We have an integrator setting up a lunar prospecting show in a customer's disused mine, and they need a rover for it. It drives along the galleries by remote control and stops, then a laser spectrometer on board fires at the soil ahead and tells the visitors what's in it. It should look like spacecraft hardware, but it only ever works on Earth. Expect two a year, each fitted out for its site.

The spectrometer is the payload, 7 kg complete. Its spot has to land clear in front of the tyres and stay in focus when the ground there is 50 mm higher or 200 mm lower than under the wheels. The floor is broken rock and loose gravel: keep every wheel down with one of them on a 100 mm bump, pass over a 150 mm rock in the middle, climb 15°, and do 0.3 m/s on the flat. It must turn round in a gallery 1.5 m wide and go through an 800 mm door with its wheels straight. For the van, stay under 1.5 m long, 850 mm high and 60 kg. It runs at 25.9 V, like the site's other kit, for two hours on a charge at 150 W on average. The air is dusty and reaches 30 °C. They also want an 11 inch laptop on top, a lamp and camera looking back, and a gamma detector, ground radar and ground thermometer underneath. One stop by hand and one by radio, and either must kill the laser too.

We're a small aluminium fabrication shop. There will be no moulds or press tools for this, and one fitter builds it with hand tools and a bench press.

## Design

**What the mine asks of it**

I size at the 60 kg limit, which is 589 N, or 147 N a wheel. The worst stance is on two diagonally opposite wheels, with 294 N on each. On loose ground I take a rolling resistance of 0.15, and a tyre grip of 0.7 for side loads.

**1. Keeping all wheels on broken rock**

- A rigid four-wheel frame lifts a wheel on any bump. Springs would let the body sway while the laser aims. Six wheels add at least two more drives.
- I hang the body between two rockers, one a side, coupled so that they tilt in opposite senses. A 100 mm bump under one wheel tilts its rocker by atan(100/990) = 5.8° and the body by half of that. The rockers have 15° each way.
- A bevel-gear differential would need a shaft across the body, where the electronics stand. Instead, an 80 mm lever on each pivot works a link to an upright-pivoted bar, 166 mm from its centre. The bar then swings only about 7°.
- On two opposite wheels, 294 N × 0.495 m = 146 N m reaches a stop. Both rockers land together, each on a rubber buffer 90 mm from its pivot, which takes 1.6 kN of its 2 kN.

**2. Turning in 1.5 m**

- Skid steering fails. Dragging the tyres sideways takes 0.7 × 589 × 0.495 = 204 N m. Over four wheels at 280 mm from the middle that is 23 N m each, above the drives' 16 N m peak.
- So each wheel steers about an upright axis through the tyre's middle. At 60.5° all four roll round one centre, inside a circle of about 1.26 m.
- Scrubbing a standing tyre takes about 0.7 × 294 × 0.047 = 9.7 N m in the worst stance, against 10 rated and 20 peak.

**3. One actuator for eight axes**

- Climbing 15° takes 152 N, and rolling resistance 85 N. At a 125 mm radius that is 7.4 N m a wheel, against 8 rated. A 40 W motor through 100:1 gives 30 rpm, or 0.39 m/s. Steering uses 30 W through 200:1.
- The gearbox's 12 mm shaft shouldn't carry the wheel as well. A side load of 0.7 × 294 = 206 N, 290 mm below the steering bearings, makes 60 N m, or about 350 MPa in that shaft before its keyway is counted.
- So a separate C45 output shaft runs in two 7005 B bearings, back to back. With load centres 44 mm apart, the lower one carries 206 × 312 / 44 = 1.5 kN, against a static rating of 9.3 kN. A lip seal keeps dust out. The wheel drives have spring-applied brakes.
- The same nose, drum, cap and driver board serve steering and drive, which gives the shop runs of sixteen a year.

**4. Rockers that carry their own cables**

- The rocker is a 35 × 3 mm tube in 6061, gripped by two slit cheeks. Power and data run through the hollow pivot and the tube, out of reach of rocks. At each corner they rise to the steering cap under the foil. Only a short loop from there to the wheel drive is exposed, because steering has to bend it.
- The cables enter through a 22 × 10 mm slot where bending is high, so the slot is narrow. A wheel dropping off a 125 mm step puts an estimated 170 N m there. Over a net modulus of about 1,640 mm³ that is 104 MPa, with a local peak estimated at up to 197 MPa, against a yield of about 240.
- The pivots use the same bearing pair. With a rocker on its stop and one wheel down, the side load tips the shaft with 206 × 0.318 = 66 N m, or 1.5 kN a bearing, and the buffer's push on the lever, less the offset weight, adds about as much. The same side load also twists the rocker sideways with 206 × 0.495 = 102 N m, or 2.3 kN at right angles to the first. Together the worse bearing carries some 3.8 kN, about 40% of its static rating.

**5. A thin tub with heavy points**

- A bolted frame with panels would need many joints and seals. I weld a tub from 5052 sheet, with a 3 mm floor and 2.5 mm walls.
- Each pivot block is a 200 mm bridge standing on two floor ribs, so its feet take the rocker's sideways moment off the wall. The same ribs carry the buffers.
- The battery sits 271 mm behind the pivots and partly balances the instrument.

**6. Putting the spot ahead of the tyres**

- An instrument looking straight down from the nose would see ground between the front wheels. A tilt axis adds a drive, though the rover can aim by moving. I fix the case at 45° on a stand bolted to the front wall.
- The window is 448 mm up and 381 mm ahead of the pivots, so the beam lands 829 mm ahead, 209 mm beyond the tyres. The path is about 633 mm.
- A lens moves 25 mm on a miniature rail, driven by a lead screw stepper, and shifts the focus from 530 to 1,030 mm.
- The laser's heat goes to a finned sink in a foam-sealed duct under the optical bench, so dusty air never passes the optics. At 4 l/s, 48 W should raise the bench about 16 K; this is an estimate.
- Solid case frames and 1.5 mm panels would bring the instrument to about 7.75 kg, 0.75 too much. So its panels are 1 mm, its frames and rails are slotted from inside, its floor has two more windows, and the bench is pocketed underneath, clear of the beam's optics. Together this saves about 0.9 kg.

**7. Stopping everything**

Two channels pass the hand button and the radio receiver. They drop the relays for the drives, the brakes and the instrument. The line that feeds the brakes also enables the laser, and a lid switch stops it when the case is opened. A gate receiver on the left wall gives the laser its supply and its enable only while the site's gates report that they are shut.

**8. Looking like a spacecraft**

Body, tubes and caps are anodised gold. Loose gold foil wraps the corners and wheel drives, and goes on last because it hides the screws.

**Making, at two a year**

- Turned: shafts, noses, drums and rims. Both bearing seats and the seal seat of a nose are bored in one chucking, to keep them in line.
- Milled: pivot blocks, tube sockets, differential bar, caps, floor ribs, and the instrument's frames, rails and bench.
- Laser-cut and bent: legs, clamp covers and brackets. Legs, clamp covers and many other small pieces are tumbled; most large panels have their edges broken on a router.
- TIG-welded: the tub, its corners from outside, so that the pivot blocks lie flat on its walls.
- Sintered in PA12: wheel covers, mast foot, head yoke, lamp drum and antenna block. They need no mould, and their stresses are low.
- Bought: motors and gearboxes, brakes, bearings, seals, foam-filled tyres, buffers, rod ends, connectors, battery, computer, laser, optics, spectrometers and sensors.

**Assembly and service**

1. Weld and anodise the tub, then fit sensors, wall fittings and stand.
2. Build each pivot on the bench press. Lower it in whole, with its flange out through the wall.
3. Build the actuators and corners, draw the cables in, and pin and clamp the corners to the tubes.
4. Screw the rockers on from outside, then fit bar and links.
5. Fit battery and electronics, close the decks, and add mast and laptop.
6. Align the optics on their bench and close the case. Rest it on the stand's toes and drive four screws from outside.
7. Wrap the foil.

The power board's fuses are reached by a hatch under the laptop. A wheel comes off after its hub cap and six screws.

**Check against the brief**

- Payload 7 kg: open. The sum leaves only 0.15 kg, on assumed weights for the bought units. Case and bench 4.0 kg, bought units 2.6 kg, screws and leads about 0.25 kg make 6.85 kg, to be confirmed by weighing.
- Spot and focus: met on level footing. The focus covers ground 73 mm higher to 281 mm lower.
- 100 mm bump: met, by travel.
- 150 mm rock: met in the middle, where the thermometer hangs 204 mm up. The wheel drives leave a gap of about 310 mm for it; under them there is only about 80 mm.
- 15° climb: not shown yet. At 60 kg it takes 7.4 of 8 N m, if the four wheels share it evenly and the assumed rolling resistance holds; at 51 kg, 6.3. Resistance, sharing and grip are to be tested on the mine's gravel.
- Speed: met, 0.39 m/s.
- Turning: met, about 1.26 m.
- Door: met, 675 mm.
- Van: met, under 1.35 m long over the cable loops at any steering angle, and about 0.75 m high.
- Mass: met, about 51 kg by adding up the parts, against 60; to be weighed.
- Supply: met, 25.9 V × 20 Ah = 518 Wh against 300 Wh. The real average is to be measured.
- Dust, 30 °C air and both stops: to be tested. The decks, the fuse hatch and the case's lid, face plate and back panel have no gaskets in the model yet, and need them first. In 30 °C air the bench would reach about 46 °C; the makers of the laser and spectrometers must say whether they bear that.
- Laptop, rear lamp and camera, and three ground sensors: met.
- Remote control: a data radio with two antennas is fitted; its reach along the galleries is to be tested.
- Telling visitors what's in the soil: not shown. The software has to be worked out, and tried on the mine's soil.
- Shop: no piece needs a mould or press tool. Whether one fitter can build it with his tools, the first rover has to show.

Weak spots that stay open:

- The steering plate. A wheel striking a rock at full speed puts an estimated 109 N m on the row with the cable bush. The 33 × 10 mm left there sees 198 MPa, and an estimated 232 at the hole's edge, against about 240. That is too close for an estimate: before release the plate must be made thicker than its 10 mm, and the strike worked out again.
- The brakes have no hand release. A rover with a flat pack must be fed through its charge socket before it rolls. The customer has yet to say whether that will do; if not, the brakes need a release.

The gravest one: the beam is open between window and soil, with only the site to keep people back, and a reflection could blind a visitor. The rover's gate receiver holds the laser off until it hears, over a fail-safe radio link of its own, that every gate is shut. That alone doesn't protect anyone, so this need is still missed. Before release, laser-rated screens must close off the galleries it works in from the visitors. A visitor could also walk in and shut the gate behind him. So once a gate has been opened, the link may report it shut only after someone has seen that the galleries are empty and has turned a reset key outside the gates. The screens' sizes and fixings, the gates with their switches and reset key, and the place of the link's transmitter have to be worked out for each site, from its galleries and from where the visitors stand, and then tested there. The model doesn't have these site parts.

design.py (build123d, millimetres) builds the pieces and their assembly, and ends with product, the parts list, where each made piece names the folder of its shop programs. Its other words: bodies: what moves as one, the first standing still; joins: how the copies of a body hold; joints: a tree, each at 0 in the pose drawn; stops: copies that meet at the end of a range; loops: pins that close a linkage; couples: gears, screws, belts and cables; rolls: how it runs on the floor; cables: drawn only; order: each copy with the way it comes from, and how far; show: about six seconds of the product at work; along: threaded on before the wire is fixed; yearly: how many are made in a year; spec: the ratings, loads, sizes and flows of such a product; drives: what moves each axis; tools: tool points with their payload. Part 1 of 5:

FILE: design.py
"""Four-wheel lunar prospecting rover: a body hung between two rockers that a differential bar couples
four steered and driven wheels, and a laser spectrometer that looks at the ground ahead.
+x is forward, +y is left, the origin is on the floor under the rocker pivots."""

import math
from collections import defaultdict
from functools import cache
from typing import NamedTuple

from build123d import *


# ---------------------------------------------------------------- axes
WHEELBASE, TRACK = 990, 560
TYRE_D, TYRE_W = 250, 94
PIVOT_Z, TUBE_Z = 318, 276
STEER_Z = 262  # the steering flange's face
ROCK, STEER, FOCUS = 15, 93, 12.5  # each way, to the stops; the controller steers to 90
WHEEL_RATIO, STEER_RATIO, FOCUS_LEAD = 100, 200, 1

# ---------------------------------------------------------------- standard sizes
PITCH = {2.5: 0.45, 3: 0.5, 4: 0.7, 5: 0.8, 6: 1, 8: 1.25, 10: 1.5}
CLEAR = {2.5: 2.9, 3: 3.4, 4: 4.5, 5: 5.5, 6: 6.6, 8: 9, 10: 11}
CLINCH = {4: (5.4, 7.9, 2)}  # shank, body, height
LEAD_IN, SLIP, TIGHT, GRIP = 0.5, 0.04, 0.01, 0.02  # chamfer; play of a pilot; excess of a k6 journal; undersize of an N7 seat
EDGE_BREAK = 0.3  # on the open edges of the large panels
BEARING_D, BEARING_OD, BEARING_W = 25, 47, 12  # 7005 B, two back to back: their load centres lie 44 apart
SEAL_D, SEAL_W, SEAL_ROOM, OUTPUT_SEAL_OD = 30, 7, 7.5, 40  # DIN 3760: 30 x 47 x 7 at the pivots, 30 x 40 x 7 in the actuators
CLIP_T, GROOVE_D, GROOVE_W = 1.75, 49.5, 1.85  # DIN 472 47 x 1.75
BEARING_PAIR = 2 * BEARING_W + CLIP_T
D_HOLE, FLAT_DEPTH = 12.2, 0.9  # the panel cut-out for an M12 shank with a flat
LOCKNUT_D, LOCKNUT_T, FINE, RELIEF_D, RELIEF_W = 38, 9, 1.5, 22.6, 3  # M25 x 1.5, with a DIN 76 relief

# ---------------------------------------------------------------- actuator; z from the output face, +y to the cap's overhang
PILOT_D, PILOT_L, FLANGE_D, FLANGE_T, FLANGE_PCD, DOWEL_D = 30, 6, 60, 6, 50, 5
NUT_Z, RING_D, RING_OD, RING_T, RING_LIFT = 41, 22, 32, 2.5, 1.5  # locknut, and the encoder ring on a shoulder above it
RING_Z = NUT_Z + LOCKNUT_T + RING_LIFT
SHAFT_END = RING_Z + RING_T
READER_GAP, READER_R, READER_PCD, READER_SPAN, READER_EAR_T = 0.5, 25.5, 42, 33, 1.5
LEAD_SLOT_R, LEAD_SLOT_W, LEAD_SLOT_SPAN = 24.8, 4, 12  # it passes the reader's plug, 10 x 2, and leaves 2.8 x 13 beside the gearbox
GEAR_SHAFT_D, KEY_W, KEY_L, KEYWAY_TO, KEYED_FROM = 12, 4, 16, 7.8, 32  # DIN 6885
STEM_D, STEM_THREAD, SHAFT_PLUG_L = 20, 22, 10  # M20 x 1.5 in the shaft's end
NOSE_Z, NOSE_D, SPIGOT_D, STACK_Z, STACK_PCD = 7.5, 56, 60, 51, 70
STOP_TRACK_D, STOP_TRACK_DEPTH = 43.6, 5
PLATE_Z, PLATE_T = 64, 6  # the leg or a spacer ring, clamped between nose and drum
HANGER_T = 10  # the steering plate, under the nose's flange
HANGER_Z = STACK_Z - HANGER_T
DRUM_Z, DRUM_END, DRUM_D = PLATE_Z + PLATE_T, 113, 80
CUP_ID, DRUM_ID, WAIST_D, WAIST, DRUM_TOP_D = 54, 60, 66, (86, 101), 74
WEB_Z, GEAR_Z, MOTOR_Z, BRAKE_Z, MAGNET_Z = 55, 58, 90, 108, 122
GEAR_D, GEAR_PILOT_D, GEAR_PCD, MOTOR_D, MOTOR_SHAFT_D, BRAKE_D, BRAKE_PCD = 48, 26, 40, 52, 6, 39, 33
CAP_D, CAP_OFF, CAP_END, CAP_EDGE = 116, 15, 135, 1
CAP_FLOOR_T, GASKET_T, GASKET_GAP, CAP_WALL, CAP_TOP_T, CAP_PCD, LUG_R = 4, 1, 0.8, 2.5, 2, 106, 4
CAP_Z = DRUM_END + CAP_FLOOR_T + GASKET_GAP
POST_PCD, POST_H, DRIVER_D, BOARD_T = 67, 10, 96, 1.6
DRIVER_Z = DRUM_END + CAP_FLOOR_T + POST_H
PORT_X, PORT_Y, ELBOW_DROP, ELBOW_L, BOOT_L = 33, 39, 26, 30, 14  # M12 bus connectors; a wheel's plug has 10.5 behind it, and comes off in 8
FEED_TURN, LOOP_TURN, LOOP_RISE, SHANK_L = 34, 40, 60, 8  # how the angled plugs point; a socket's shank
PORT_TURNS = {"steering": {1: LOOP_TURN, -1: 180 + FEED_TURN}, "wheel": {-1: 180 - LOOP_RISE}}  # each socket's side and its key's angle; mirrored at two corners

# ---------------------------------------------------------------- leg and wheel; a wheel's z runs outward from its middle
LEG_W, LEG_DISC_D, LEG_BEND = 84, 94, 9
AXLE_DROP = STEER_Z - TYRE_D / 2
RIM_SPLIT, RIM_WEB_T, BEAD_D, BEAD_Z, RIM_WALL = 17, 4, 110, 38, 2.5
RIM_D, RIM_Z, RECESS_D, RECESS_Z = 128, 43, 122, 41
FLANGE_OUT = RIM_SPLIT - RIM_WEB_T
LEG_Y = PLATE_Z - FLANGE_OUT
LUGS, TREAD_DEPTH, GROOVE_WIDE, SIDEWALL_RIBS = 18, 4, 6, (86, 95)
COVER_Z, COVER_T, COVER_FLAT_R, COVER_SLOPE = 50, 2, 24, 10
SPOKES, SPOKE_W, SPOKE_L, STAR_T, STAR_R = 6, 9, 33, 1.5, 17
HUB_CAP_D, HUB_CAP_T, HUB_DISC_D, HUB_DISC_T, HUB_RECESS = 46, 6, 38, 0.3, 0.5
HUB_CAP_Z = COVER_Z + STAR_T

# ---------------------------------------------------------------- rocker
TUBE_D, TUBE_WALL = 35, 3  # drawn precision tube, h9 outside
SOCKET_FROM, SOCKET_L, SOCKET_W, SOCKET_H, SOCKET_DEPTH, SOCKET_D = 80, 66, 45, 48, 50, 35.1  # from the steering axis
SOCKET_TO = SOCKET_FROM + SOCKET_L
SOCKET_TOP = STEER_Z + HANGER_Z - TUBE_Z
TAIL_W, TAIL_FROM, TAIL_TO = 58, 33, 96  # the steering plate keeps this width until past the row of its bush and two screws
PINCH_W, PINCH_H, PINCH_X = 20, 10, (-8, -42)  # the slit lug under the socket, and its screws
TUBE_L = WHEELBASE - 2 * (SOCKET_TO - SOCKET_DEPTH)
WAY_D, WAY_DEPTH, RISER_D, RISER_WALL = 24, 63, 11, 1.5  # the cable's way behind the tube's end, and up to the bush
CLAMP_L, CHEEK_T, CLAMP_COVER_T, CLAMP_BEND = 114, 12, 1.5, 3
CLAMP_OUT, CLAMP_LOW, CLAMP_KNEE, CLAMP_TOP, CLAMP_CREST = 24.5, -26, 28, 68, -18  # outward and up from the tube's axis
BACK_X, BACK_T, BACK_LOW, CHEEK_STEP, SLIT_W = -33, 8, 21, 17, 1.5
DOG_D, DOG_L, DOG_SCREW_L = 4, 3, 10  # ISO 4028 M6
CHEEK_Z = CLAMP_L / 2 - 2 - CHEEK_T / 2
PIVOT_UP = PIVOT_Z - TUBE_Z
PIVOT_Y = TRACK / 2 + BACK_X
PIVOT_FLANGE_D, PIVOT_PCD, PIVOT_BORE, LINER_BORE = 50, 39, 14, 13
PIVOT_KEY_W, PIVOT_KEY_H, PIVOT_KEY_L, PIVOT_KEY_DEPTH, HUB_KEY_DEPTH = 8, 7, 20, 4, 3.3
BLOCK_T, BLOCK_LOW, BLOCK_TOP, BLOCK_BOSS_D, ARM_T, ARM_H, SPACER_D, SPACER_T = 35, -30, 33, 58, 28, 16, 31, 6

# ---------------------------------------------------------------- body
BODY_FRONT, BODY_REAR, BODY_W, BODY_LOW, DECK_Z = 178, -364, 470, 284, 465
CUT_X, CUT_Y, SEAM_X = 67, 86, -184  # the cut corners; the seam in walls and deck
FLOOR_T, WALL_T, WALL_BEND, FRAME_T, FRAME_W, FRAME_BAR, DECK_T = 3, 2.5, 3, 5, 20, 30, 2
FLOOR_Z, FRAME_Z = BODY_LOW + FLOOR_T, DECK_Z - DECK_T - FRAME_T
SIDE_Y, WALL_IN = BODY_W / 2, BODY_W / 2 - WALL_T
METER_AT, METER_SIZE, STOP_AT, RECEIVER_AT, RECEIVER_SIZE = (103, 431), (36, 22), (-10, 444), (18, 392), (72, 52, 18)
GATE_AT = (-100, 392)  # the gate receiver, of the same size
STOP_D, STOP_H, STOP_COLLAR = 22, 28, 18
SWITCH_AT, AERIAL_AT, AERIAL_BLOCK, AERIAL_X, AERIAL_L = (-7, 404), (-18, 444), (80, 28, 20), (-30, 6), 124
SWITCH_NOSE, SWITCH_TAIL, SWITCH_TURN = 30, 18, 90  # the handle's long end swings down, away from the shelf
LAMP_Y, LAMP_Z = (22, 49, 76), 427
CAN_AT, CAN_D, CAN_H, CAN_WALL, SOUNDER_AT, SOUNDER_SIZE, PROBE_AT = (-271, -125), 84, 45, 7, (-262, 2), (80, 84, 45), (-338, 150)
GROMMET_AT, GROMMET_HOLE = (-60, -165), 20
HATCH_X, HATCH_OPENING, HATCH_W, HATCH_T, HATCH_PITCH = 15, 124, 150, 1.5, 137  # over the fuses, under the laptop
CHARGE_AT = (-240, -195)  # under the floor
RIB_W, RIB_H, RIB_WALL, RIB_SKIN, RIB_BOSS_D = 20, 15, 2.5, 3, 16  # two ribs across the floor carry both pivot blocks and the buffers
RIB_TOP = FLOOR_Z + RIB_H
STANDOFF_H, TRAY_T, BATTERY_TRAY_T, STRAP_W, STRAP_T = 16, 3, 2, 40, 2
BATTERY_PAD, PAD_SQUEEZE = (STRAP_W, 200, 4), 1.2
TRAY_Z = FLOOR_Z + STANDOFF_H
BATTERY_X, BATTERY_SIZE, BATTERY_TRAY_L, LIP_H, BATTERY_WINDOW = -271, (118, 250, 75), 300, 16, (76, 90)
TRAY_X, TRAY_SIZE, POWER_AT, POWER_SIZE = -40, (230, 280), (10, 0), (120, 150)
COMPUTER_AT, COMPUTER_SIZE, RADIO_AT, RADIO_SIZE = (-105, 68), (84, 100, 42), (-105, -85), (70, 64, 26)
MOTION_AT, MOTION_SIZE, TILT_AT, TILT_SIZE = (-105, -17), (64, 26, 18), (-36, 108), (28, 24, 16)
TRUNK_D, TRUNK_PITCH, SADDLE_Y, SADDLE_PITCH = 6, 6.6, 135, 28

# ---------------------------------------------------------------- differential
LEVER_L, LEVER_T, HUB_R, EYE_R = 80, 20, 23, 11
BUFFER_X, BUFFER_D, BUFFER_H = 90, 40, 20
WING_L, WING_TIP = BUFFER_X + BUFFER_D / 2, 6
PIVOT_SEAT = PIVOT_Y - WALL_IN + SEAL_ROOM  # along the pivot shaft: the first bearing
LEVER_SEAT = PIVOT_SEAT + BEARING_PAIR + SPACER_T
LEVER_FACE = LEVER_SEAT + LEVER_T
BUFFER_Y = PIVOT_Y - LEVER_SEAT - LEVER_T / 2
PIVOT_NUT = LEVER_FACE + SPACER_T
PIVOT_END = PIVOT_NUT + LOCKNUT_T + 1
BALL_D, BALL_W, ROD_END_L, WASHER_T, ROD_L = 15.9, 12, 36, 1.6, 90  # M8 rod ends
LINK_Y, LINK_Z = PIVOT_Y - LEVER_FACE - WASHER_T - BALL_W / 2, PIVOT_Z + LEVER_L
BAR_X, BAR_T, BAR_BEARING = 134, 12, (15, 35, 15.9)  # 3202, double row; it stands level with the links, so that they don't tilt it
BAR_ROOT_W, BAR_END_W, BAR_HUB_D, BAR_HUB_H, BAR_SHOULDER_D = 36, 18, 48, 33, 30
BAR_CLIP_T, BAR_GROOVE_D, BAR_GROOVE_W = 1.5, 37, 1.6  # DIN 472 35 x 1.5
BAR_Z = LINK_Z - BALL_W / 2 - WASHER_T - BAR_T
BAR_CLIP_Z = BAR_T + BAR_BEARING[2]
BEAM_W, BEAM_H, BEAM_WALL, POST_COLLAR = 40, 25, 3, 22
BEAM_Z = BAR_Z + BAR_T - POST_COLLAR - BEAM_H / 2

# ---------------------------------------------------------------- instrument; x along the beam, z through the lid
CASE_AT, CASE_TILT, CASE_L, CASE_W, CASE_H = (270, 0, 546), 45, 296, 358, 150
PANEL_T, FACE_T, CASE_FLOOR_T, RAIL, BORDER, SCREW_IN = 1, 2, 4, 12, 4, 8.5
RAIL_SLOT, RAIL_SLOTS = 8, ((18, 22), (82.5, 38), (136, 30))  # width and depth, from inside; places along a cross rail, and lengths
CASE_X, CASE_Y = CASE_L / 2 - FACE_T, CASE_W / 2 - PANEL_T  # the frame's outer faces
CASE_LOW, CASE_TOP = -CASE_H / 2 + CASE_FLOOR_T, CASE_H / 2 - PANEL_T
CASE_MID = (CASE_LOW + CASE_TOP) / 2
LID_SCREWS_X, LID_SCREWS_Y, END_SCREWS_Y = (-72, 0, 72), (-114, -57, 0, 57, 114), (-108, -36, 36, 108)
BEAM_AT, BEZEL_D, BEZEL_T, BEZEL_PCD, WINDOW_D, WINDOW_T, APERTURE_D = (78, 9), 120, 6, 113, 106, 2, 100
BEAM_HOLE_D, SEGMENT_R, SEGMENT_RIB, COLLECTOR_R = 42, (27, 49), 7, 38
EAR_X, EAR_D, EAR_OUT, EAR_HOLE = -133, 26, 17, 12
HANDLE_X, HANDLE_D, HANDLE_OUT, HANDLE_Z, HANDLE_POST_T = (4, 124), 16, 17, -70, 10
KEY_AT, KEY_SCREW_AT, PLUG_AT, WARNING_AT, HARTING_AT, HARTING_PITCH = (37, 45), (40, 66), (-122, -47), (118, 99), (-118, 22), (70, 32)
STRIP_Y, STRIP_Z, STRIP_T, GUSSET_Y, GUSSET_T, GUSSET_TOP = (132, 225), (286, 502), 5, 160, 8, 497
TOE_T, TOE_H, STAND_BAR_Z, STAND_BAR_H, STAND_BAR_T = 6, 7, 299, 18, 3
CLEAT_X, CLEAT_L, CLEAT_W, CLEAT_H, CLEAT_PITCH, CLEAT_SIDE_PITCH = 61, 102, 12, 16, 78, 46
MOUNT_D, MOUNT_H, BENCH_T, BENCH_SIZE, SPREADER_T, MOUNT_PITCH = 15, 15, 5, (260, 280), 10, (236, 260)
DUCT_SIZE, DUCT_WALL, DUCT_FOAM, DUCT_TURN = (260, 240), 10, 20, 40  # the cooling air's way under the bench
FAN_AT, FAN_W, FAN_T, FAN_PITCH, FAN_BORE, FAN_HUB, GUARD_T, FAN_LEAD_AT = (82, 70), 80, 25, 71.5, 76, 35, 3, (70, 130)
SINK_X, SINK_SIZE, SINK_BASE, FIN_T, FIN_PITCH, SINK_PITCH = -29, (110, 76, 16), 4, 1, 5, (90, 55)
OUTLET_AT, OUTLET_SLOT, OUTLET_SLOTS, OUTLET_PITCH = (82, -45), (60, 5), 12, 10
BENCH_Z = CASE_LOW + MOUNT_H + BENCH_T
BEAM_UP = BEAM_AT[1] - BENCH_Z
LASER_X, LASER_SIZE, SHUTTER_T, EXPANDER_L = -70, (110, 56, 66), 10, 32
STAGE_X, STAGE_L, CARRIAGE_L, CARRIAGE_W, CARRIAGE_TOP = 64, 75, 34.7, 27, 13  # size 12 miniature rail
SCREW_SIDE, SCREW_UP, STEPPER_X, BRACKET_T, COLLECTOR_X = -44, 36, 12, 3, 108
LENS_X = STAGE_X - 22
HOME_X, HOME_GAP, HOME_SIZE = STAGE_X - 26, 1, (8, 24, 6)
SPECTROMETER_X, SPECTROMETER_Y, SPECTROMETER_SIZE = (-10, -50, -90), -95, (89, 34, 64)
FIBRE_UP, FIBRE_PLUG, FIBRE_BEND = 50, 28, 50  # a socket's height, a plug's rigid length, the bend radius
CONTROLLER_AT, CONTROLLER_SIZE = (66, -75), (100, 90, 30)
INTERLOCK_X, INTERLOCK_SIZE = -36, (28, 16, 6)
SPARK, COLLECTOR_BACK, COLLECTOR_SHANK = (530, 1030), 31, 6.5  # the focus's range beyond the window; how far the collectors stand behind it
TOE_IN = round(sum(math.degrees(math.atan2(COLLECTOR_R, far + COLLECTOR_BACK)) for far in SPARK) / 2, 1)

# ---------------------------------------------------------------- mast and laptop
MAST_X, MAST_D, MAST_WALL, MAST_SEAT, HEAD_Z = -143, 16, 1, 8, 637
FOOT_BASE, FOOT_TOP, FOOT_H, HUMP_BASE, HUMP_TOP, HUMP_H, FOOT_WALL, FOOT_PAD = (78, 186), (58, 160), 33, (78, 76), (48, 48), 53, 3, 6
FOOT_NOTCH = 9  # the screws' recesses, open toward the sloping sides
HEAD_L, HEAD_W, HEAD_R, HEAD_AXIS, HEAD_GAP, NECK_D, NECK_L, LAMP_DRUM_D, LAMP_SIZE = 72, 52, 29, 53, 36, 21, 26, 54, (26, 28, 32)
SERVICE_FLANGE, SERVICE_PITCH = (26, 26, 2), 20
SERVICE_AT = (MAST_X, 55)  # the lead from the socket in the foot
LAPTOP_AT, LAPTOP_SIZE, LID_T, LID_LEAN, PAD_T = (-56, 8), (165, 240, 13), 6, 15, 4
FOIL_T = 0.6


# ================================================================ ways of drawing
UP, DOWN, FORE, AFT, LEFT, RIGHT = (0, 0, 1), (0, 0, -1), (1, 0, 0), (-1, 0, 0), (0, 1, 0), (0, -1, 0)
STANDING, HANGING = (Align.CENTER, Align.CENTER, Align.MIN), (Align.CENTER, Align.CENTER, Align.MAX)
SIDES = (-1, 1)


class Holes(NamedTuple):
    """Like holes: their mouths, the way in, diameter and depth. kind: clear, reamed or tapped (all through),
    sunk (clear, for a countersunk screw of size d), blind, or blind tapped."""

    at: list
    way: tuple
    d: float
    depth: float
    kind: str = "clear"
    fine: float = 0

    @property
    def pitch(self):
        return self.fine or PITCH[self.d]

    def moved(self, place):
        return self._replace(at=[point(place, p) for p in self.at], way=direction(place, self.way))

    def mate(self, gap, d, depth, kind="clear", fine=0):
        """The holes in line with these, in a piece whose face lies gap further in."""
        return Holes([tuple(Vector(p) + Vector(self.way) * gap) for p in self.at], self.way, d, depth, kind, fine)


def point(place, p):
    return tuple(round(v, 4) for v in (place * Pos(*p)).position)


def direction(place, way):
    return tuple(round(v, 6) + 0.0 for v in (place * Pos(*way)).position - place.position)


def frame(origin, z, x=None):
    return Location(Plane(origin=origin, z_dir=z, x_dir=x))


def polar(r, degrees):
    return r * math.cos(math.radians(degrees)), r * math.sin(math.radians(degrees))


def circle_of(count, pcd, z, start=0, centre=(0, 0)):
    spots = [polar(pcd / 2, start + k * 360 / count) for k in range(count)]
    return [(centre[0] + x, centre[1] + y, z) for x, y in spots]


def corners_of(dx, dy, z, centre=(0, 0)):
    return [(centre[0] + i * dx / 2, centre[1] + j * dy / 2, z) for i in SIDES for j in SIDES]


def drill(*groups):
    """Cuts holes in the part that is being built."""
    for h in groups:
        with Locations(*[frame(p, -Vector(h.way)) for p in h.at]):
            if h.kind == "sunk":
                Cylinder(CLEAR[h.d] / 2, h.depth, align=HANGING, mode=Mode.SUBTRACT)
                Cone(0.1, 1.12 * h.d, 1.12 * h.d - 0.1, align=HANGING, mode=Mode.SUBTRACT)
                continue
            Cylinder(h.d / 2, h.depth, align=HANGING, mode=Mode.SUBTRACT)
            if h.kind.startswith("blind"):
                r, deep = ((h.d - h.pitch) / 2, h.depth + 2 * h.pitch) if "tapped" in h.kind else (h.d / 2, h.depth)
                Cylinder(r, deep, align=HANGING, mode=Mode.SUBTRACT)
                with Locations((0, 0, -deep)):
                    Cone(0, r, 0.6 * r, align=HANGING, mode=Mode.SUBTRACT)


def outline(*corners, on=Plane.XY):
    """A polygon; a corner's third number is its radius."""
    with BuildSketch(on) as sketch:
        Polygon(*[c[:2] for c in corners], align=None)
        for x, y, r in (c for c in corners if len(c) == 3):
            fillet(sketch.vertices().sort_by_distance((x, y, 0))[0], r)
    return sketch.sketch


def stepped(start, *steps, bore=False, lead=LEAD_IN):
    """The side of a turned piece from (diameter, end) steps, as (r, z), with a lead-in on every outer corner. A step from one fit to another tapers."""
    line, way = [], 1 if bore else -1
    for k, (d, end) in enumerate(steps):
        near = [steps[j][0] if 0 <= j < len(steps) else None for j in (k - 1, k + 1)]
        first, last = (other is None or (other - d) * way > 2 * lead for other in near)
        taper = 2 * lead * (k > 0 and abs(near[0] - d) < 0.1)
        line += [(d / 2 + way * lead, start), (d / 2, start + lead)] if first else [(d / 2, start + taper)]
        line += [(d / 2, end - lead), (d / 2 + way * lead, end)] if last else [(d / 2, end)]
        start = end
    return line


def section(outside, inside=None):
    """The half section between two sides, to be revolved."""
    inside = inside or [(0, outside[0][1]), (0, outside[-1][1])]
    return outline(*outside, *inside[::-1], on=Plane.XZ)


def band(inner, outer, z0, z1):
    """The half section of a plain ring or groove, from its diameters."""
    return section([(outer / 2, z0), (outer / 2, z1)], [(inner / 2, z0), (inner / 2, z1)])


def folded(path, t, radius, on=Plane.XY):
    """The section of a bent sheet that lies to the left of path, with that inner radius at each bend."""
    path = [Vector(p) for p in path]
    runs = [(b - a).normalized() for a, b in zip(path, path[1:])]
    lefts = [Vector(-r.Y, r.X) for r in runs]
    far = [p + (a + b) * t / (1 + a.dot(b)) for p, a, b in zip(path, lefts[:1] + lefts, lefts + lefts[-1:])]
    turns = [0, *[a.cross(b).Z for a, b in zip(runs, runs[1:])], 0]
    side = lambda line, sign: [(p.X, p.Y, radius + t * (turn * sign > 0)) if turn else (p.X, p.Y) for p, turn in zip(line, turns)]
    return outline(*side(path, 1), *side(far, -1)[::-1], on=on)


def rod(d, z0, z1, at=(0, 0), mode=Mode.ADD):
    with Locations((*at, z0)):
        Cylinder(d / 2, z1 - z0, align=STANDING, mode=mode)


def hexagon(flats, z0, z1, mode=Mode.ADD):
    with BuildSketch(Plane.XY.offset(z0)) as sketch:
        RegularPolygon(flats / 2, 6, major_radius=False)
    extrude(sketch.sketch, z1 - z0, mode=mode)


def slab(size, z0=0, at=(0, 0), r=0, mode=Mode.ADD):
    with BuildSketch(Plane.XY.offset(z0)) as sketch:
        with Locations(at):
            RectangleRounded(size[0], size[1], r) if r else Rectangle(size[0], size[1])
    extrude(sketch.sketch, size[2], mode=mode)


def flatted(d, z=0):
    """The section of an M12 shank with its flat toward +x, or of the D-shaped hole that clocks it."""
    with BuildSketch(Plane.XY.offset(z)) as sketch:
        Circle(d / 2)
        with Locations((d - FLAT_DEPTH, 0)):
            Rectangle(d, d, mode=Mode.SUBTRACT)
    return sketch.sketch


# ================================================================ actuator, eight alike
SHAFT_OUT = stepped(-PILOT_L, (PILOT_D - SLIP, 0), (FLANGE_D, FLANGE_T), (SEAL_D, NUT_Z - BEARING_PAIR), (BEARING_D + TIGHT, RING_Z), (RING_D, SHAFT_END))
SHAFT_IN = stepped(-PILOT_L, (STEM_D - FINE, KEYED_FROM), (GEAR_SHAFT_D, SHAFT_END), bore=True)
SHAFT_RELIEF = (NUT_Z - 1, NUT_Z - 1 + RELIEF_W)
FLANGE_TAPS = Holes(circle_of(6, FLANGE_PCD, 0), UP, 5, FLANGE_T, "tapped")
FLANGE_DOWEL = Holes([(0, -FLANGE_PCD / 2, 0)], UP, DOWEL_D - GRIP, FLANGE_T, "reamed")


@cache
def make_output_shaft():
    with BuildPart() as shaft:
        revolve(section(SHAFT_OUT, SHAFT_IN))
        revolve(band(RELIEF_D, SEAL_D, *SHAFT_RELIEF), mode=Mode.SUBTRACT)
        rod(STEM_D, -PILOT_L, STEM_THREAD - PILOT_L, mode=Mode.SUBTRACT)
        slab((KEYWAY_TO, KEY_W, SHAFT_END - KEYED_FROM), KEYED_FROM, (KEYWAY_TO / 2, 0), mode=Mode.SUBTRACT)
        drill(FLANGE_TAPS, FLANGE_DOWEL)
    return shaft.part


NOSE_OUT = stepped(NOSE_Z, (NOSE_D, HANGER_Z - 1), (SPIGOT_D - SLIP, STACK_Z), (DRUM_D, PLATE_Z))
CLIP_Z = NUT_Z - BEARING_W - CLIP_T
NOSE_IN = stepped(NOSE_Z, (OUTPUT_SEAL_OD - GRIP, CLIP_Z - BEARING_W), (BEARING_OD - GRIP, STACK_Z - 1), (CUP_ID - 1, WEB_Z - 0.5), (SPIGOT_D, PLATE_Z), bore=True)
NOSE_GROOVE = (CLIP_Z + CLIP_T - GROOVE_W, CLIP_Z + CLIP_T)
STACK_HOLES = Holes(circle_of(4, STACK_PCD, STACK_Z, 45), UP, CLEAR[4], PLATE_Z - STACK_Z)


def stop_track():
    """The cut-away in the nose's tip. A steering flange's long dowel swings in it, and meets its ends."""
    apex, (x, y) = DOWEL_D / 2 / math.sin(math.radians(STEER)), polar(NOSE_D, STEER - 90)
    with BuildSketch(Plane.XY.offset(NOSE_Z)) as track:
        Polygon((0, apex), (-x, apex + y), (-x, -NOSE_D), (x, -NOSE_D), (x, apex + y), align=None)
        Circle(NOSE_D / 2 + 3, mode=Mode.INTERSECT)
        Circle(STOP_TRACK_D / 2, mode=Mode.SUBTRACT)
        fillet([v for v in track.vertices().sort_by_distance((0, 0, 0)) if v.Y > 1][:2], 3)
    return track.sketch


@cache
def make_bearing_nose():
    with BuildPart() as nose:
        revolve(section(NOSE_OUT, NOSE_IN))
        revolve(band(SEAL_D, GROOVE_D, *NOSE_GROOVE), mode=Mode.SUBTRACT)
        extrude(stop_track(), STOP_TRACK_DEPTH, mode=Mode.SUBTRACT)
        drill(STACK_HOLES)
    return nose.part


@cache
def make_bearing_spacer():  # between the inner rings, ground as thick as the circlip between the outer ones
    with BuildPart() as spacer:
        revolve(band(BEARING_D + 0.2, SPACER_D, 0, CLIP_T))
    return spacer.part


DRUM_OUT = stepped(WEB_Z, (SPIGOT_D - SLIP, DRUM_Z), (DRUM_D, WAIST[0] + 1), (DRUM_TOP_D, DRUM_END))
DRUM_IN = stepped(WEB_Z, (GEAR_PILOT_D, GEAR_Z), (CUP_ID, DRUM_Z + 3), (DRUM_ID, DRUM_END), bore=True)
DRUM_TAPS = STACK_HOLES.mate(DRUM_Z - STACK_Z, 4, 12, "blind tapped")
POST_TAPS = Holes(circle_of(3, POST_PCD, DRUM_END, 90), DOWN, 3, 8, "blind tapped")
GEAR_HOLES = Holes(circle_of(4, GEAR_PCD, WEB_Z, 45), UP, CLEAR[3], GEAR_Z - WEB_Z)
READER_PINS = Holes([(*polar(READER_PCD / 2 - 2, 180 + side * 16), WEB_Z) for side in SIDES], UP, 2, GEAR_Z - WEB_Z, "reamed")
READER_TAPS = Holes([(*polar(READER_PCD / 2, 180 + side * 26), WEB_Z) for side in SIDES], UP, 2.5, GEAR_Z - WEB_Z, "tapped")
READER_HOLES = READER_TAPS.mate(-READER_EAR_T, CLEAR[2.5], READER_EAR_T)
LEAD_SLOT = Edge.make_three_point_arc(*[polar(LEAD_SLOT_R, 180 + k * LEAD_SLOT_SPAN) for k in (-1, 0, 1)])


@cache
def make_drum():
    with BuildPart() as drum:
        revolve(section(DRUM_OUT, DRUM_IN))
        revolve(band(WAIST_D, 2 * DRUM_D, *WAIST), mode=Mode.SUBTRACT)
        with BuildSketch(Plane.XY.offset(WEB_Z)):
            SlotArc(LEAD_SLOT, LEAD_SLOT_W)
        extrude(amount=GEAR_Z - WEB_Z, dir=UP, mode=Mode.SUBTRACT)
        drill(DRUM_TAPS, POST_TAPS, GEAR_HOLES, READER_PINS, READER_TAPS)
    return drum.part


FLOOR_POST_HOLES = Holes(circle_of(3, POST_PCD, CAP_FLOOR_T, 90), DOWN, CLEAR[3], CAP_FLOOR_T)
FLOOR_CAP_HOLES = Holes(circle_of(3, CAP_PCD, 0, 90, (0, CAP_OFF)), UP, 3, CAP_FLOOR_T, "sunk")
VENT_TAP = Holes([(PORT_X, PORT_Y, 0)], UP, 12, CAP_FLOOR_T, "tapped", 1)
CAP_TAPS = Holes(circle_of(3, CAP_PCD, 0, 90), UP, 3, 8, "blind tapped")


def cap_floor(kind):
    """A D-shaped hole clocks each socket, so that its plug can point only one way. A wheel's floor has one socket and a vent."""
    with BuildPart() as floor:
        rod(CAP_D, 0, CAP_FLOOR_T, (0, CAP_OFF))
        rod(DRUM_ID, 0, CAP_FLOOR_T, mode=Mode.SUBTRACT)
        for side, turn in PORT_TURNS[kind].items():
            extrude(Pos(side * PORT_X, PORT_Y) * Rot(0, 0, turn) * flatted(D_HOLE), CAP_FLOOR_T, mode=Mode.SUBTRACT)
        drill(FLOOR_POST_HOLES, FLOOR_CAP_HOLES, *[VENT_TAP] * (kind == "wheel"))
    return floor.part


def mirrored(part):
    with BuildPart() as other:
        add(mirror(part, Plane.YZ, mode=Mode.PRIVATE))
    return other.part


@cache
def make_cap_floor():
    return cap_floor("wheel")


@cache
def make_cap_floor_mirrored():
    return mirrored(make_cap_floor())


@cache
def make_steering_cap_floor():
    return cap_floor("steering")


@cache
def make_steering_cap_floor_mirrored():
    return mirrored(make_steering_cap_floor())


def cap_room():
    with BuildSketch() as room:
        Circle(CAP_D / 2 - CAP_WALL)
        with Locations(*CAP_TAPS.at):
            Circle(LUG_R, mode=Mode.SUBTRACT)
        fillet([v for v in room.vertices() if v.distance_to((0, 0, 0)) > CAP_PCD / 2 and abs(v.Y) > 1], 5.5)
    return room.sketch


@cache
def make_cap():
    with BuildPart() as cap:
        Cylinder(CAP_D / 2, CAP_END - CAP_Z, align=STANDING)
        chamfer(cap.edges().sort_by(Axis.Z)[-1], CAP_EDGE)
        extrude(cap_room(), CAP_END - CAP_Z - CAP_TOP_T, mode=Mode.SUBTRACT)
        drill(CAP_TAPS)
    return cap.part


@cache
def make_cap_gasket():
    with BuildPart() as gasket:
        Cylinder(CAP_D / 2, GASKET_T, align=STANDING)
        extrude(cap_room(), GASKET_T, mode=Mode.SUBTRACT)
        drill(CAP_TAPS.mate(0, CLEAR[3], GASKET_T))
    return gasket.part


DRIVER_HOLES = Holes(circle_of(3, POST_PCD, 0, 90), UP, 3.2, BOARD_T)
DRIVER_PLUGS = {"bus right": 62, "bus left": 118, "motor": 270, "brake": 0, "reader": 180}  # degrees round the rim, on the side toward the cap


@cache
def make_driver_board():  # the motor's axis is at its origin
    with BuildPart() as board:
        rod(DRIVER_D, 0, BOARD_T, (0, CAP_OFF))
        drill(DRIVER_HOLES)
    return board.part


GEAR_TAPS = GEAR_HOLES.mate(GEAR_Z - WEB_Z, 3, 6, "tapped")
BRAKE_HOLES = Holes(circle_of(3, BRAKE_PCD, MAGNET_Z - 2, 30), DOWN, CLEAR[2.5], MAGNET_Z - 2 - BRAKE_Z)
BRAKE_TAPS = BRAKE_HOLES.mate(BRAKE_HOLES.depth, 2.5, 4.6, "tapped")
KEY_Z = KEYED_FROM + 3 + KEY_L / 2


@cache
def make_gear_ring():
    with BuildPart() as ring:
        revolve(section(stepped(WEB_Z, (GEAR_PILOT_D - SLIP, GEAR_Z), (GEAR_D, MOTOR_Z)), stepped(WEB_Z, (GEAR_SHAFT_D + 0.06, 65), (41, 80), (9, MOTOR_Z), bore=True)))
        drill(GEAR_TAPS)
    return ring.part


@cache
def make_gear_carrier():
    with BuildPart() as carrier:
        revolve(section(stepped(KEYED_FROM + 1, (GEAR_SHAFT_D - 0.02, 65.05), (38, 70))))
        for x, y, _ in circle_of(3, 24.4, 0):
            rod(16, 70, 79.9, (x, y))
        with BuildSketch(Plane.YZ.offset(GEAR_SHAFT_D / 2 - 2.5)):
            with Locations((0, KEY_Z)):
                SlotOverall(KEY_L, KEY_W - GRIP, rotation=90)
        extrude(amount=KEY_W, mode=Mode.SUBTRACT)
    return carrier.part


@cache
def make_motor_case():
    with BuildPart() as case:
        revolve(section(stepped(MOTOR_Z, (MOTOR_D, BRAKE_Z)), stepped(MOTOR_Z, (MOTOR_SHAFT_D + 0.06, MOTOR_Z + 2), (MOTOR_D - 4, BRAKE_Z - 5), (MOTOR_SHAFT_D + 0.06, BRAKE_Z), bore=True)))
        drill(BRAKE_TAPS)
    return case.part


@cache
def make_motor_windings():
    with BuildPart() as windings:
        revolve(band(MOTOR_D - 8, MOTOR_D - 4, MOTOR_Z + 2, BRAKE_Z - 5))
        with Locations((0, 0, MOTOR_Z + 2.5)):
            with PolarLocations(19, 12):
                Box(7, 6, 10, align=STANDING)
    return windings.part


def d_hole(play, z0, z1):
    """The motor shaft's end, with its flat."""
    with BuildSketch(Plane.XY.offset(z0)) as sketch:
        Circle((MOTOR_SHAFT_D + play) / 2)
        with Locations((MOTOR_SHAFT_D - 0.5 + play / 2, 0)):
            Rectangle(MOTOR_SHAFT_D, 2 * MOTOR_SHAFT_D, mode=Mode.SUBTRACT)
    return sketch.sketch, z1 - z0


@cache
def make_motor_rotor():
    with BuildPart() as rotor:
        revolve(section(stepped(70.5, (8, 80), (MOTOR_SHAFT_D, MOTOR_Z + 2.05), (30, BRAKE_Z - 5.05), (MOTOR_SHAFT_D, BRAKE_Z + 1), lead=0.3)))
        extrude(*d_hole(0, BRAKE_Z + 1, MAGNET_Z))
    return rotor.part


@cache
def make_brake_body():
    with BuildPart() as brake:
        revolve(section(stepped(BRAKE_Z, (BRAKE_D, MAGNET_Z)), stepped(BRAKE_Z, (9, BRAKE_Z + 1.5), (28, BRAKE_Z + 5.5), (9, MAGNET_Z), bore=True)))
        drill(BRAKE_HOLES, BRAKE_HOLES.mate(-2, 5, 2))
    return brake.part


@cache
def make_brake_disc():
    with BuildPart() as disc:
        rod(27, BRAKE_Z + 1.55, BRAKE_Z + 5.45)
        extrude(*d_hole(0.02, BRAKE_Z, MAGNET_Z), mode=Mode.SUBTRACT)
    return disc.part


@cache
def make_encoder_ring():
    with BuildPart() as ring:
        revolve(band(RING_D + SLIP, RING_OD, 0, RING_T))
    return ring.part


@cache
def make_encoder_reader():  # two pins set its gap, and the drum's spigot centres it before it reaches the ring
    with BuildPart() as reader:
        for span, thick in ((READER_SPAN, READER_EAR_T), (READER_SPAN - 15, WEB_Z - RING_Z)):
            revolve(band(RING_OD + 2 * READER_GAP, 2 * READER_R, WEB_Z - thick, WEB_Z).rotate(Axis.Z, 180 - span), revolution_arc=2 * span)
        for x, y, _ in READER_PINS.at:
            rod(READER_PINS.d - SLIP, WEB_Z, WEB_Z + 2, (x, y))
        drill(READER_HOLES)
    return reader.part


def socket_mouth():
    """The keyed end of an M12 x 1 socket, IEC 61076-2; z points out of the wall."""
    rod(12, 0, 12)
    rod(8.2, 5, 12, mode=Mode.SUBTRACT)
    slab((1.5, 2, 7), 5, (3.8, 0))


@cache
def make_bus_socket():  # the flat on its shank lies on the key's side, and a nut holds it from behind
    with BuildPart() as socket:
        extrude(flatted(12, -SHANK_L), SHANK_L)
        hexagon(16, 0, 3)
        socket_mouth()
    return socket.part


SERVICE_HOLES = Holes(corners_of(SERVICE_PITCH, SERVICE_PITCH, SERVICE_FLANGE[2]), DOWN, 2.4, SERVICE_FLANGE[2])


@cache
def make_service_socket():
    with BuildPart() as socket:
        rod(12, -CAP_FLOOR_T - 1, 0)
        hexagon(14, 0, 3)
        socket_mouth()
        slab(SERVICE_FLANGE, r=2)
        drill(SERVICE_HOLES)
    return socket.part


@cache
def make_bus_plug():  # angled; its cable leaves along +x, on the side of its keyway
    with BuildPart() as plug:
        revolve(section(stepped(4, (15, 17), (13, ELBOW_DROP + 6.5))))
        with Locations(frame((0, 0, ELBOW_DROP), FORE)):
            Cylinder(6, ELBOW_L - BOOT_L, align=STANDING)
        with Locations(frame((ELBOW_L - BOOT_L, 0, ELBOW_DROP), FORE)):
            Cone(6.4, 5, BOOT_L, align=STANDING)
        rod(12, 4, 12, mode=Mode.SUBTRACT)
        rod(8, 5.5, 12)
        slab((3, 2.2, 8), 4, (4.4, 0), mode=Mode.SUBTRACT)
    return plug.part


@cache
def make_shaft_plug():  # DIN 906; keeps dust out of a steering shaft, as the hub cap does at a wheel
    with BuildPart() as plug:
        revolve(section(stepped(0, (STEM_D, SHAFT_PLUG_L))))
        hexagon(10, 0, 5, Mode.SUBTRACT)
    return plug.part


@cache
def make_vent_plug():
    with BuildPart() as vent:
        rod(12, -CAP_FLOOR_T - 1, 6)
        hexagon(14, 0, 4)
    return vent.part


# ================================================================ leg and wheel
ON_LEG = frame((0, -FLANGE_OUT, -AXLE_DROP), LEFT, AFT)  # a wheel drive, seen from its steering actuator
PLATE_HOLES = (STACK_HOLES.mate(STACK_HOLES.depth, CLEAR[4], PLATE_T), Holes([(0, 0, PLATE_Z)], UP, SPIGOT_D + 0.2, PLATE_T))
LEG_SUNK = FLANGE_TAPS.mate(-PLATE_T, 5, PLATE_T, "sunk")
LEG_DOWEL = FLANGE_DOWEL.mate(-PLATE_T, DOWEL_D, PLATE_T, "reamed")
LEG_STACK_HOLES = PLATE_HOLES[0].moved(ON_LEG)


@cache
def make_leg():
    with BuildPart() as leg:
        extrude(folded([(0, -PLATE_T), (LEG_Y, -PLATE_T), (LEG_Y, -AXLE_DROP)], PLATE_T, LEG_BEND, Plane.YZ), LEG_W / 2, both=True)
        extrude(leg_disc(), -PLATE_T)
        with Locations(ON_LEG * Pos(0, 0, PLATE_Z)):
            Cylinder(LEG_W / 2, PLATE_T, align=STANDING)
        rod(PILOT_D + 0.2, -PLATE_T, 0, mode=Mode.SUBTRACT)
        drill(LEG_SUNK, LEG_DOWEL, LEG_STACK_HOLES, PLATE_HOLES[1].moved(ON_LEG))
    return leg.part


def leg_disc():
    with BuildSketch() as disc:
        Circle(LEG_DISC_D / 2)
        with Locations((0, LEG_Y - LEG_BEND)):
            Rectangle(LEG_DISC_D, LEG_DISC_D, align=(Align.CENTER, Align.MIN), mode=Mode.SUBTRACT)
    return disc.sketch


# A rim's z starts at the face where the two meet; split is how far that lies from the tyre's middle.
RIM_HOLES = Holes(circle_of(6, FLANGE_PCD, RIM_WEB_T), DOWN, CLEAR[5], RIM_WEB_T)
RIM_DOWEL = Holes([(0, -FLANGE_PCD / 2, RIM_WEB_T)], DOWN, DOWEL_D + 0.2, RIM_WEB_T)


def rim_sides(split):
    outside = stepped(0, (BEAD_D, BEAD_Z - split), (RIM_D, RIM_Z - split))
    return outside, stepped(0, (PILOT_D, RIM_WEB_T), (BEAD_D - 2 * RIM_WALL, RECESS_Z - split), (RECESS_D, RIM_Z - split), bore=True)


def rim_half(split):
    with BuildPart() as rim:
        revolve(section(*rim_sides(split)))
        drill(RIM_HOLES, RIM_DOWEL)
    return rim.part


@cache
def make_inner_rim():
    return rim_half(-RIM_SPLIT)


@cache
def make_outer_rim():
    return rim_half(RIM_SPLIT)


def tyre_section():
    r, w, bead, lip, knee = TYRE_D / 2, TYRE_W / 2, BEAD_D / 2 - 1.25, RIM_D / 2 + 1, (114, 40)
    with BuildSketch(Plane.XZ) as sketch:
        with BuildLine():
            ThreePointArc(knee, (r, 0), (knee[0], -knee[1]))
            for side in SIDES:
                ThreePointArc((lip, side * BEAD_Z), (90, side * w), (knee[0], side * knee[1]))
            Polyline((lip, BEAD_Z), (bead, BEAD_Z), (bead, -BEAD_Z), (lip, -BEAD_Z))
        make_face()
        fillet(sketch.vertices().group_by(Axis.X)[-1], 20)
        with Locations(*[(x, side * (w - 0.6)) for x in SIDEWALL_RIBS for side in SIDES]):
            Circle(1)
    return sketch.sketch


@cache
def make_tyre():
    line = [(4, 0), (-7, 9), (-10, 22), (-19, 30), (-21, TYRE_W / 2 + 1)]  # one arm of a chevron groove: round the tyre, across it
    line = [(x, -z) for x, z in line[:0:-1]] + line
    floor = [(100, 42), (110, 37), (116, 26), (TYRE_D / 2 - TREAD_DEPTH, 0)]
    with BuildPart() as groove:
        extrude(outline(*line, *[(x + GROOVE_WIDE, z) for x, z in line[::-1]], on=Plane.YZ.offset(106)), 25, dir=FORE)
        with BuildSketch(Plane.YZ.offset(106)):
            with Locations((-4, 19), (-4, -19)):
                Rectangle(16, 3, align=(Align.MIN, Align.CENTER))
        extrude(amount=25)
        extrude(outline(*floor, *[(x, -z) for x, z in floor[-2::-1]], on=Plane.XZ), 30, both=True, mode=Mode.SUBTRACT)
    with BuildPart() as tyre:
        revolve(tyre_section())
        with PolarLocations(0, LUGS):
            add(groove.part, mode=Mode.SUBTRACT)
    return tyre.part


@cache
def make_wheel_cover():
    edge, skirt, hole, under = RECESS_D / 2 - 0.3, RECESS_Z + 0.3, STEM_D / 2 + 0.3, COVER_Z - COVER_T
    low = COVER_Z - (edge - COVER_FLAT_R) * math.tan(math.radians(COVER_SLOPE))
    with BuildPart() as cover:
        revolve(section([(edge, skirt), (edge, low), (COVER_FLAT_R, COVER_Z)], [(edge - 6, skirt), (edge - 6, low - 1), (COVER_FLAT_R, under), (hole, under), (hole, COVER_Z)]))
        revolve(band(PILOT_D + 2, PILOT_D + 9, RIM_SPLIT + RIM_WEB_T, under))  # the boss that the hub cap clamps to the rim
    return cover.part


@cache
def make_spoke_star():
    run, drop = polar(SPOKE_L, COVER_SLOPE)
    with BuildPart() as spoke:
        extrude(folded([(STAR_R - 3, 0), (COVER_FLAT_R + 0.3, 0), (COVER_FLAT_R + run, -drop)], STAR_T, STAR_T, Plane.XZ), SPOKE_W / 2, both=True)
    with BuildPart() as star:
        revolve(band(STEM_D + 0.4, 2 * STAR_R, 0, STAR_T))
        with PolarLocations(0, SPOKES):
            add(spoke.part)
    return star.part


STEM_END = FLANGE_OUT + PILOT_L - STEM_THREAD + 2
HUB_CAP_OUT = stepped(STEM_END, (STEM_D, HUB_CAP_Z), (HUB_CAP_D, HUB_CAP_Z + HUB_CAP_T), lead=1)
HUB_CAP_RELIEF = (STEM_END + STEM_THREAD + 2, STEM_END + STEM_THREAD + 2 + RELIEF_W)
HUB_CAP_BORE = Holes([(0, 0, STEM_END)], UP, 12, 32, "blind")
HUB_KEY, HUB_KEY_DEEP = 10.1, 12  # the socket for an ISO 2936 key of 10 bears 48 N m; the cap is tightened to 8 and comes loose at under 20
HUB_DISC_Z = HUB_CAP_Z + HUB_CAP_T - HUB_RECESS
HUB_CAP_PILOT = Holes([(0, 0, HUB_DISC_Z)], DOWN, HUB_KEY, HUB_KEY_DEEP + 3, "blind")

@cache
def make_hub_cap():
    with BuildPart() as cap:
        revolve(section(HUB_CAP_OUT))
        revolve(band(STEM_D - 2.4, HUB_CAP_D, *HUB_CAP_RELIEF), mode=Mode.SUBTRACT)
        rod(HUB_DISC_D + 1, HUB_DISC_Z, HUB_DISC_Z + HUB_RECESS, mode=Mode.SUBTRACT)
        drill(HUB_CAP_BORE, HUB_CAP_PILOT)
        hexagon(HUB_KEY, HUB_DISC_Z - HUB_KEY_DEEP, HUB_DISC_Z, Mode.SUBTRACT)
    return cap.part


@cache
def make_hub_disc():  # stuck into the cap's recess, over its socket
    with BuildPart() as disc:
        rod(HUB_DISC_D, 0, HUB_DISC_T)
    return disc.part


# ================================================================ rocker
# The socket's origin is its mouth, on the tube's axis; +x points along the tube.
SOCKET_TAPS = Holes(corners_of(32, 32, SOCKET_TOP, (-42, 0)), DOWN, 5, 12, "blind tapped")
SOCKET_WAY = Holes([(-SOCKET_DEPTH - RISER_WALL - RISER_D / 2, 0, SOCKET_TOP)], DOWN, RISER_D, SOCKET_TOP - 6)
CROSS_BOLT = Holes([(-SOCKET_DEPTH / 2, SOCKET_W / 2, 0)], RIGHT, 6.1, SOCKET_W)
SOCKET_LOW, PINCH_JAW = SOCKET_TOP - SOCKET_H, (PINCH_W - SLIT_W) / 2
PINCH_LOW, SLIT_TOP = SOCKET_LOW - PINCH_H, -(SOCKET_D + WAY_D) / 4
PINCH_HOLES = Holes([(x, PINCH_W / 2, SOCKET_LOW - PINCH_H / 2) for x in PINCH_X], RIGHT, CLEAR[5], PINCH_JAW)
PINCH_TAPS = PINCH_HOLES.mate(PINCH_JAW + SLIT_W, 5, PINCH_JAW, "tapped")
ON_STEERING_PLATE = Pos(SOCKET_TO, 0, -SOCKET_TOP)
TAIL_HOLES = SOCKET_TAPS.mate(-HANGER_T, CLEAR[5], HANGER_T).moved(ON_STEERING_PLATE)
BUSH_HOLE = SOCKET_WAY.mate(-HANGER_T, 14, HANGER_T).moved(ON_STEERING_PLATE)
RING_HOLES = [h.moved(Pos(0, 0, -PLATE_Z)) for h in PLATE_HOLES]
HANGER_HOLES = [h._replace(depth=HANGER_T) for h in RING_HOLES]


@cache
def make_tube_socket():  # the cross bolt clocks it, and two screws draw it shut on the tube
    with BuildPart() as socket:
        slab((SOCKET_L, SOCKET_W, SOCKET_H), SOCKET_LOW, (-SOCKET_L / 2, 0))
        slab((SOCKET_L, PINCH_W, PINCH_H), PINCH_LOW, (-SOCKET_L / 2, 0))
        slab((SOCKET_L, SLIT_W, SLIT_TOP - PINCH_LOW), PINCH_LOW, (-SOCKET_L / 2, 0), mode=Mode.SUBTRACT)
        with Locations(frame((0, 0, 0), FORE)):
            Cylinder(SOCKET_D / 2, SOCKET_DEPTH, align=HANGING, mode=Mode.SUBTRACT)
            Cylinder(WAY_D / 2, WAY_DEPTH, align=HANGING, mode=Mode.SUBTRACT)
            Cone(SOCKET_D / 2, SOCKET_D / 2 + LEAD_IN, LEAD_IN, align=HANGING, mode=Mode.SUBTRACT)
        drill(SOCKET_TAPS, SOCKET_WAY, CROSS_BOLT, PINCH_HOLES, PINCH_TAPS)
    return socket.part


@cache
def make_steering_plate():
    tail, half = SOCKET_TO - 18, SOCKET_W / 2
    edge = [(25, 32), (TAIL_FROM, TAIL_W / 2, 10), (TAIL_TO, TAIL_W / 2, 20), (tail, half, 5)]
    with BuildPart() as plate:
        Cylinder(LEG_W / 2, HANGER_T, align=STANDING)
        extrude(outline(*[(x, -y, *rest) for x, y, *rest in edge], *edge[::-1]), HANGER_T)
        drill(*HANGER_HOLES, TAIL_HOLES, BUSH_HOLE)
    return plate.part


@cache
def make_cable_bush(hole, length):
    with BuildPart() as bush:
        revolve(section(stepped(-length, (hole + 0.6, 0), (hole + 4, 1.5), lead=0.4), stepped(-length, (hole - 3, 1.5), bore=True)))
    return bush.part


RING_OUT, RING_IN = stepped(0, (DRUM_D, PLATE_T)), stepped(0, (RING_HOLES[1].d, PLATE_T), bore=True)


@cache
def make_spacer_ring():  # faced on both sides, since it sets the angle reader's height
    with BuildPart() as ring:
        revolve(section(RING_OUT, RING_IN))
        drill(RING_HOLES[0])
    return ring.part


# The clamp's frame: x outward, y up, z along the tube.
TUBE_BOLTS = Holes([(TUBE_D / 2, 0, side * (TUBE_L - SOCKET_DEPTH) / 2) for side in SIDES], AFT, CROSS_BOLT.d, TUBE_D)
TUBE_WAY_L, TUBE_WAY_W = 22, 10  # the slot for two trunks, narrow because the tube is bent most here
SLOT_GROMMET_T = 1  # its wall and its lips
TUBE_DOGS = Holes([(0, -TUBE_D / 2, side * CHEEK_Z) for side in SIDES], LEFT, DOG_D, TUBE_WALL + 1)  # they clock and centre the tube in its cheeks


def tube_way(grow=0):
    with BuildSketch(Plane.XZ.offset(-TUBE_D / 2)) as sketch:
        SlotOverall(TUBE_WAY_L + 2 * grow, TUBE_WAY_W + 2 * grow, rotation=90)
    return sketch.sketch


@cache
def make_rocker_tube():
    with BuildPart() as tube:
        revolve(band(TUBE_D - 2 * TUBE_WALL, TUBE_D, -TUBE_L / 2, TUBE_L / 2))
        extrude(tube_way(), TUBE_D / 2, mode=Mode.SUBTRACT)
        drill(TUBE_BOLTS, TUBE_DOGS)
    return tube.part


@cache
def make_slot_grommet():  # it bends to the tube's wall
    tube = make_rocker_tube()
    with BuildPart() as grommet:
        revolve(band(TUBE_D - 2 * (TUBE_WALL + SLOT_GROMMET_T), TUBE_D + 2 * SLOT_GROMMET_T, -TUBE_WAY_L, TUBE_WAY_L))
        extrude(tube_way(SLOT_GROMMET_T), TUBE_D / 2, both=True, mode=Mode.INTERSECT)
        extrude(tube_way(-SLOT_GROMMET_T), TUBE_D / 2, both=True, mode=Mode.SUBTRACT)
        add(tube, mode=Mode.SUBTRACT)
    return grommet.part


BACK_FACE = BACK_X + BACK_T
CHEEK_TAPS = Holes([(BACK_FACE, y, 0) for y in (28, 53)], FORE, 5, 13, "blind tapped")
CHEEK_CLAMP = Holes([(BACK_X + 7, CLAMP_LOW, 0)], LEFT, CLEAR[5], -CLAMP_LOW - SLIT_W / 2)
CHEEK_CLAMP_TAP = CHEEK_CLAMP.mate(-CLAMP_LOW + SLIT_W / 2, 5, 10, "blind tapped")
CHEEK_SET_TAP = Holes([(0, CLAMP_LOW, 0)], LEFT, 6, -CLAMP_LOW - TUBE_D / 2 + 1, "tapped")
CHEEK_COVER_TAP = Holes([(15, CLAMP_LOW, 0)], LEFT, 3, 8, "blind tapped")
CLAMP_LINE = [(CLAMP_CREST, CLAMP_TOP), (CLAMP_OUT, CLAMP_KNEE), (CLAMP_OUT, CLAMP_LOW)]


def cheek_outline():
    return outline((BACK_X, CLAMP_LOW), *[(*p, CLAMP_BEND) for p in CLAMP_LINE[::-1]], (BACK_FACE, CLAMP_TOP), (BACK_FACE, CHEEK_STEP, 3.5), (BACK_X, CHEEK_STEP))


@cache
def make_clamp_cheek():
    with BuildPart() as cheek:
        extrude(cheek_outline(), CHEEK_T / 2, both=True)
        Cylinder(SOCKET_D / 2, CHEEK_T, mode=Mode.SUBTRACT)
        with Locations((BACK_X / 2, 0, 0)):
            Box(-BACK_X, SLIT_W, CHEEK_T, mode=Mode.SUBTRACT)
        drill(CHEEK_TAPS, CHEEK_CLAMP, CHEEK_CLAMP_TAP, CHEEK_SET_TAP, CHEEK_COVER_TAP)
    return cheek.part


# Pieces on the pivot: z inward along its axis from the shaft's flange, x up.
PIVOT_TAPS = Holes(circle_of(4, PIVOT_PCD, 0, 45), UP, 5, FLANGE_T, "tapped")
PIVOT_DOWEL = Holes([(0, PIVOT_PCD / 2, 0)], UP, DOWEL_D - GRIP, FLANGE_T, "reamed")
BACK_HOLES = PIVOT_TAPS.mate(-BACK_T, CLEAR[5], BACK_T)
BACK_DOWEL = PIVOT_DOWEL.mate(-BACK_T, DOWEL_D, BACK_T, "reamed")
BACK_CHEEK_HOLES = Holes([(p[1] - PIVOT_UP, side * CHEEK_Z, 0) for p in CHEEK_TAPS.at for side in SIDES], DOWN, CLEAR[5], BACK_T)
BACK_COVER_TAPS = Holes([(CLAMP_TOP - PIVOT_UP, side * 32, -BACK_T / 2) for side in SIDES], AFT, 3, 8, "blind tapped")


@cache
def make_back_plate():
    with BuildPart() as plate:
        slab((CLAMP_TOP - BACK_LOW, 2 * CHEEK_Z + CHEEK_T, BACK_T), -BACK_T, ((CLAMP_TOP + BACK_LOW) / 2 - PIVOT_UP, 0))
        rod(BEARING_D + 0.2, -BACK_T, 0, mode=Mode.SUBTRACT)
        drill(BACK_HOLES, BACK_DOWEL, BACK_CHEEK_HOLES, BACK_COVER_TAPS)
    return plate.part


COVER_HOLES = (
    Holes([(BACK_X + BACK_T / 2, CLAMP_TOP + CLAMP_COVER_T, p[1]) for p in BACK_COVER_TAPS.at], RIGHT, CLEAR[3], CLAMP_COVER_T),
    Holes([(CHEEK_COVER_TAP.at[0][0], CLAMP_LOW - CLAMP_COVER_T, side * CHEEK_Z) for side in SIDES], LEFT, CLEAR[3], CLAMP_COVER_T),
)


@cache
def make_clamp_cover():
    with BuildPart() as cover:
        extrude(folded([(BACK_X - 5, CLAMP_TOP), *CLAMP_LINE, (-12, CLAMP_LOW)], CLAMP_COVER_T, CLAMP_BEND), CLAMP_L / 2, both=True)
        drill(*COVER_HOLES)
    return cover.part


# Only the bearings' seat is k6; they slide freely over the thread and the lever's seat.
PIVOT_OUT = stepped(-PILOT_L, (BEARING_D - SLIP, 0), (PIVOT_FLANGE_D, FLANGE_T), (SEAL_D, PIVOT_SEAT), (BEARING_D + TIGHT, PIVOT_SEAT + BEARING_PAIR), (BEARING_D - SLIP, PIVOT_END))
PIVOT_IN = stepped(-PILOT_L, (PIVOT_BORE, PIVOT_END), bore=True)
PIVOT_RELIEF = (PIVOT_NUT - 1, PIVOT_NUT - 1 + RELIEF_W)
PIVOT_KEY_Z = LEVER_SEAT + LEVER_T / 2


def keyseat():
    with BuildSketch(Plane.YZ.offset(BEARING_D / 2 - PIVOT_KEY_DEPTH)) as sketch:
        with Locations((0, PIVOT_KEY_Z)):
            SlotCenterToCenter(PIVOT_KEY_L, PIVOT_KEY_W - GRIP, rotation=90)
    return sketch.sketch
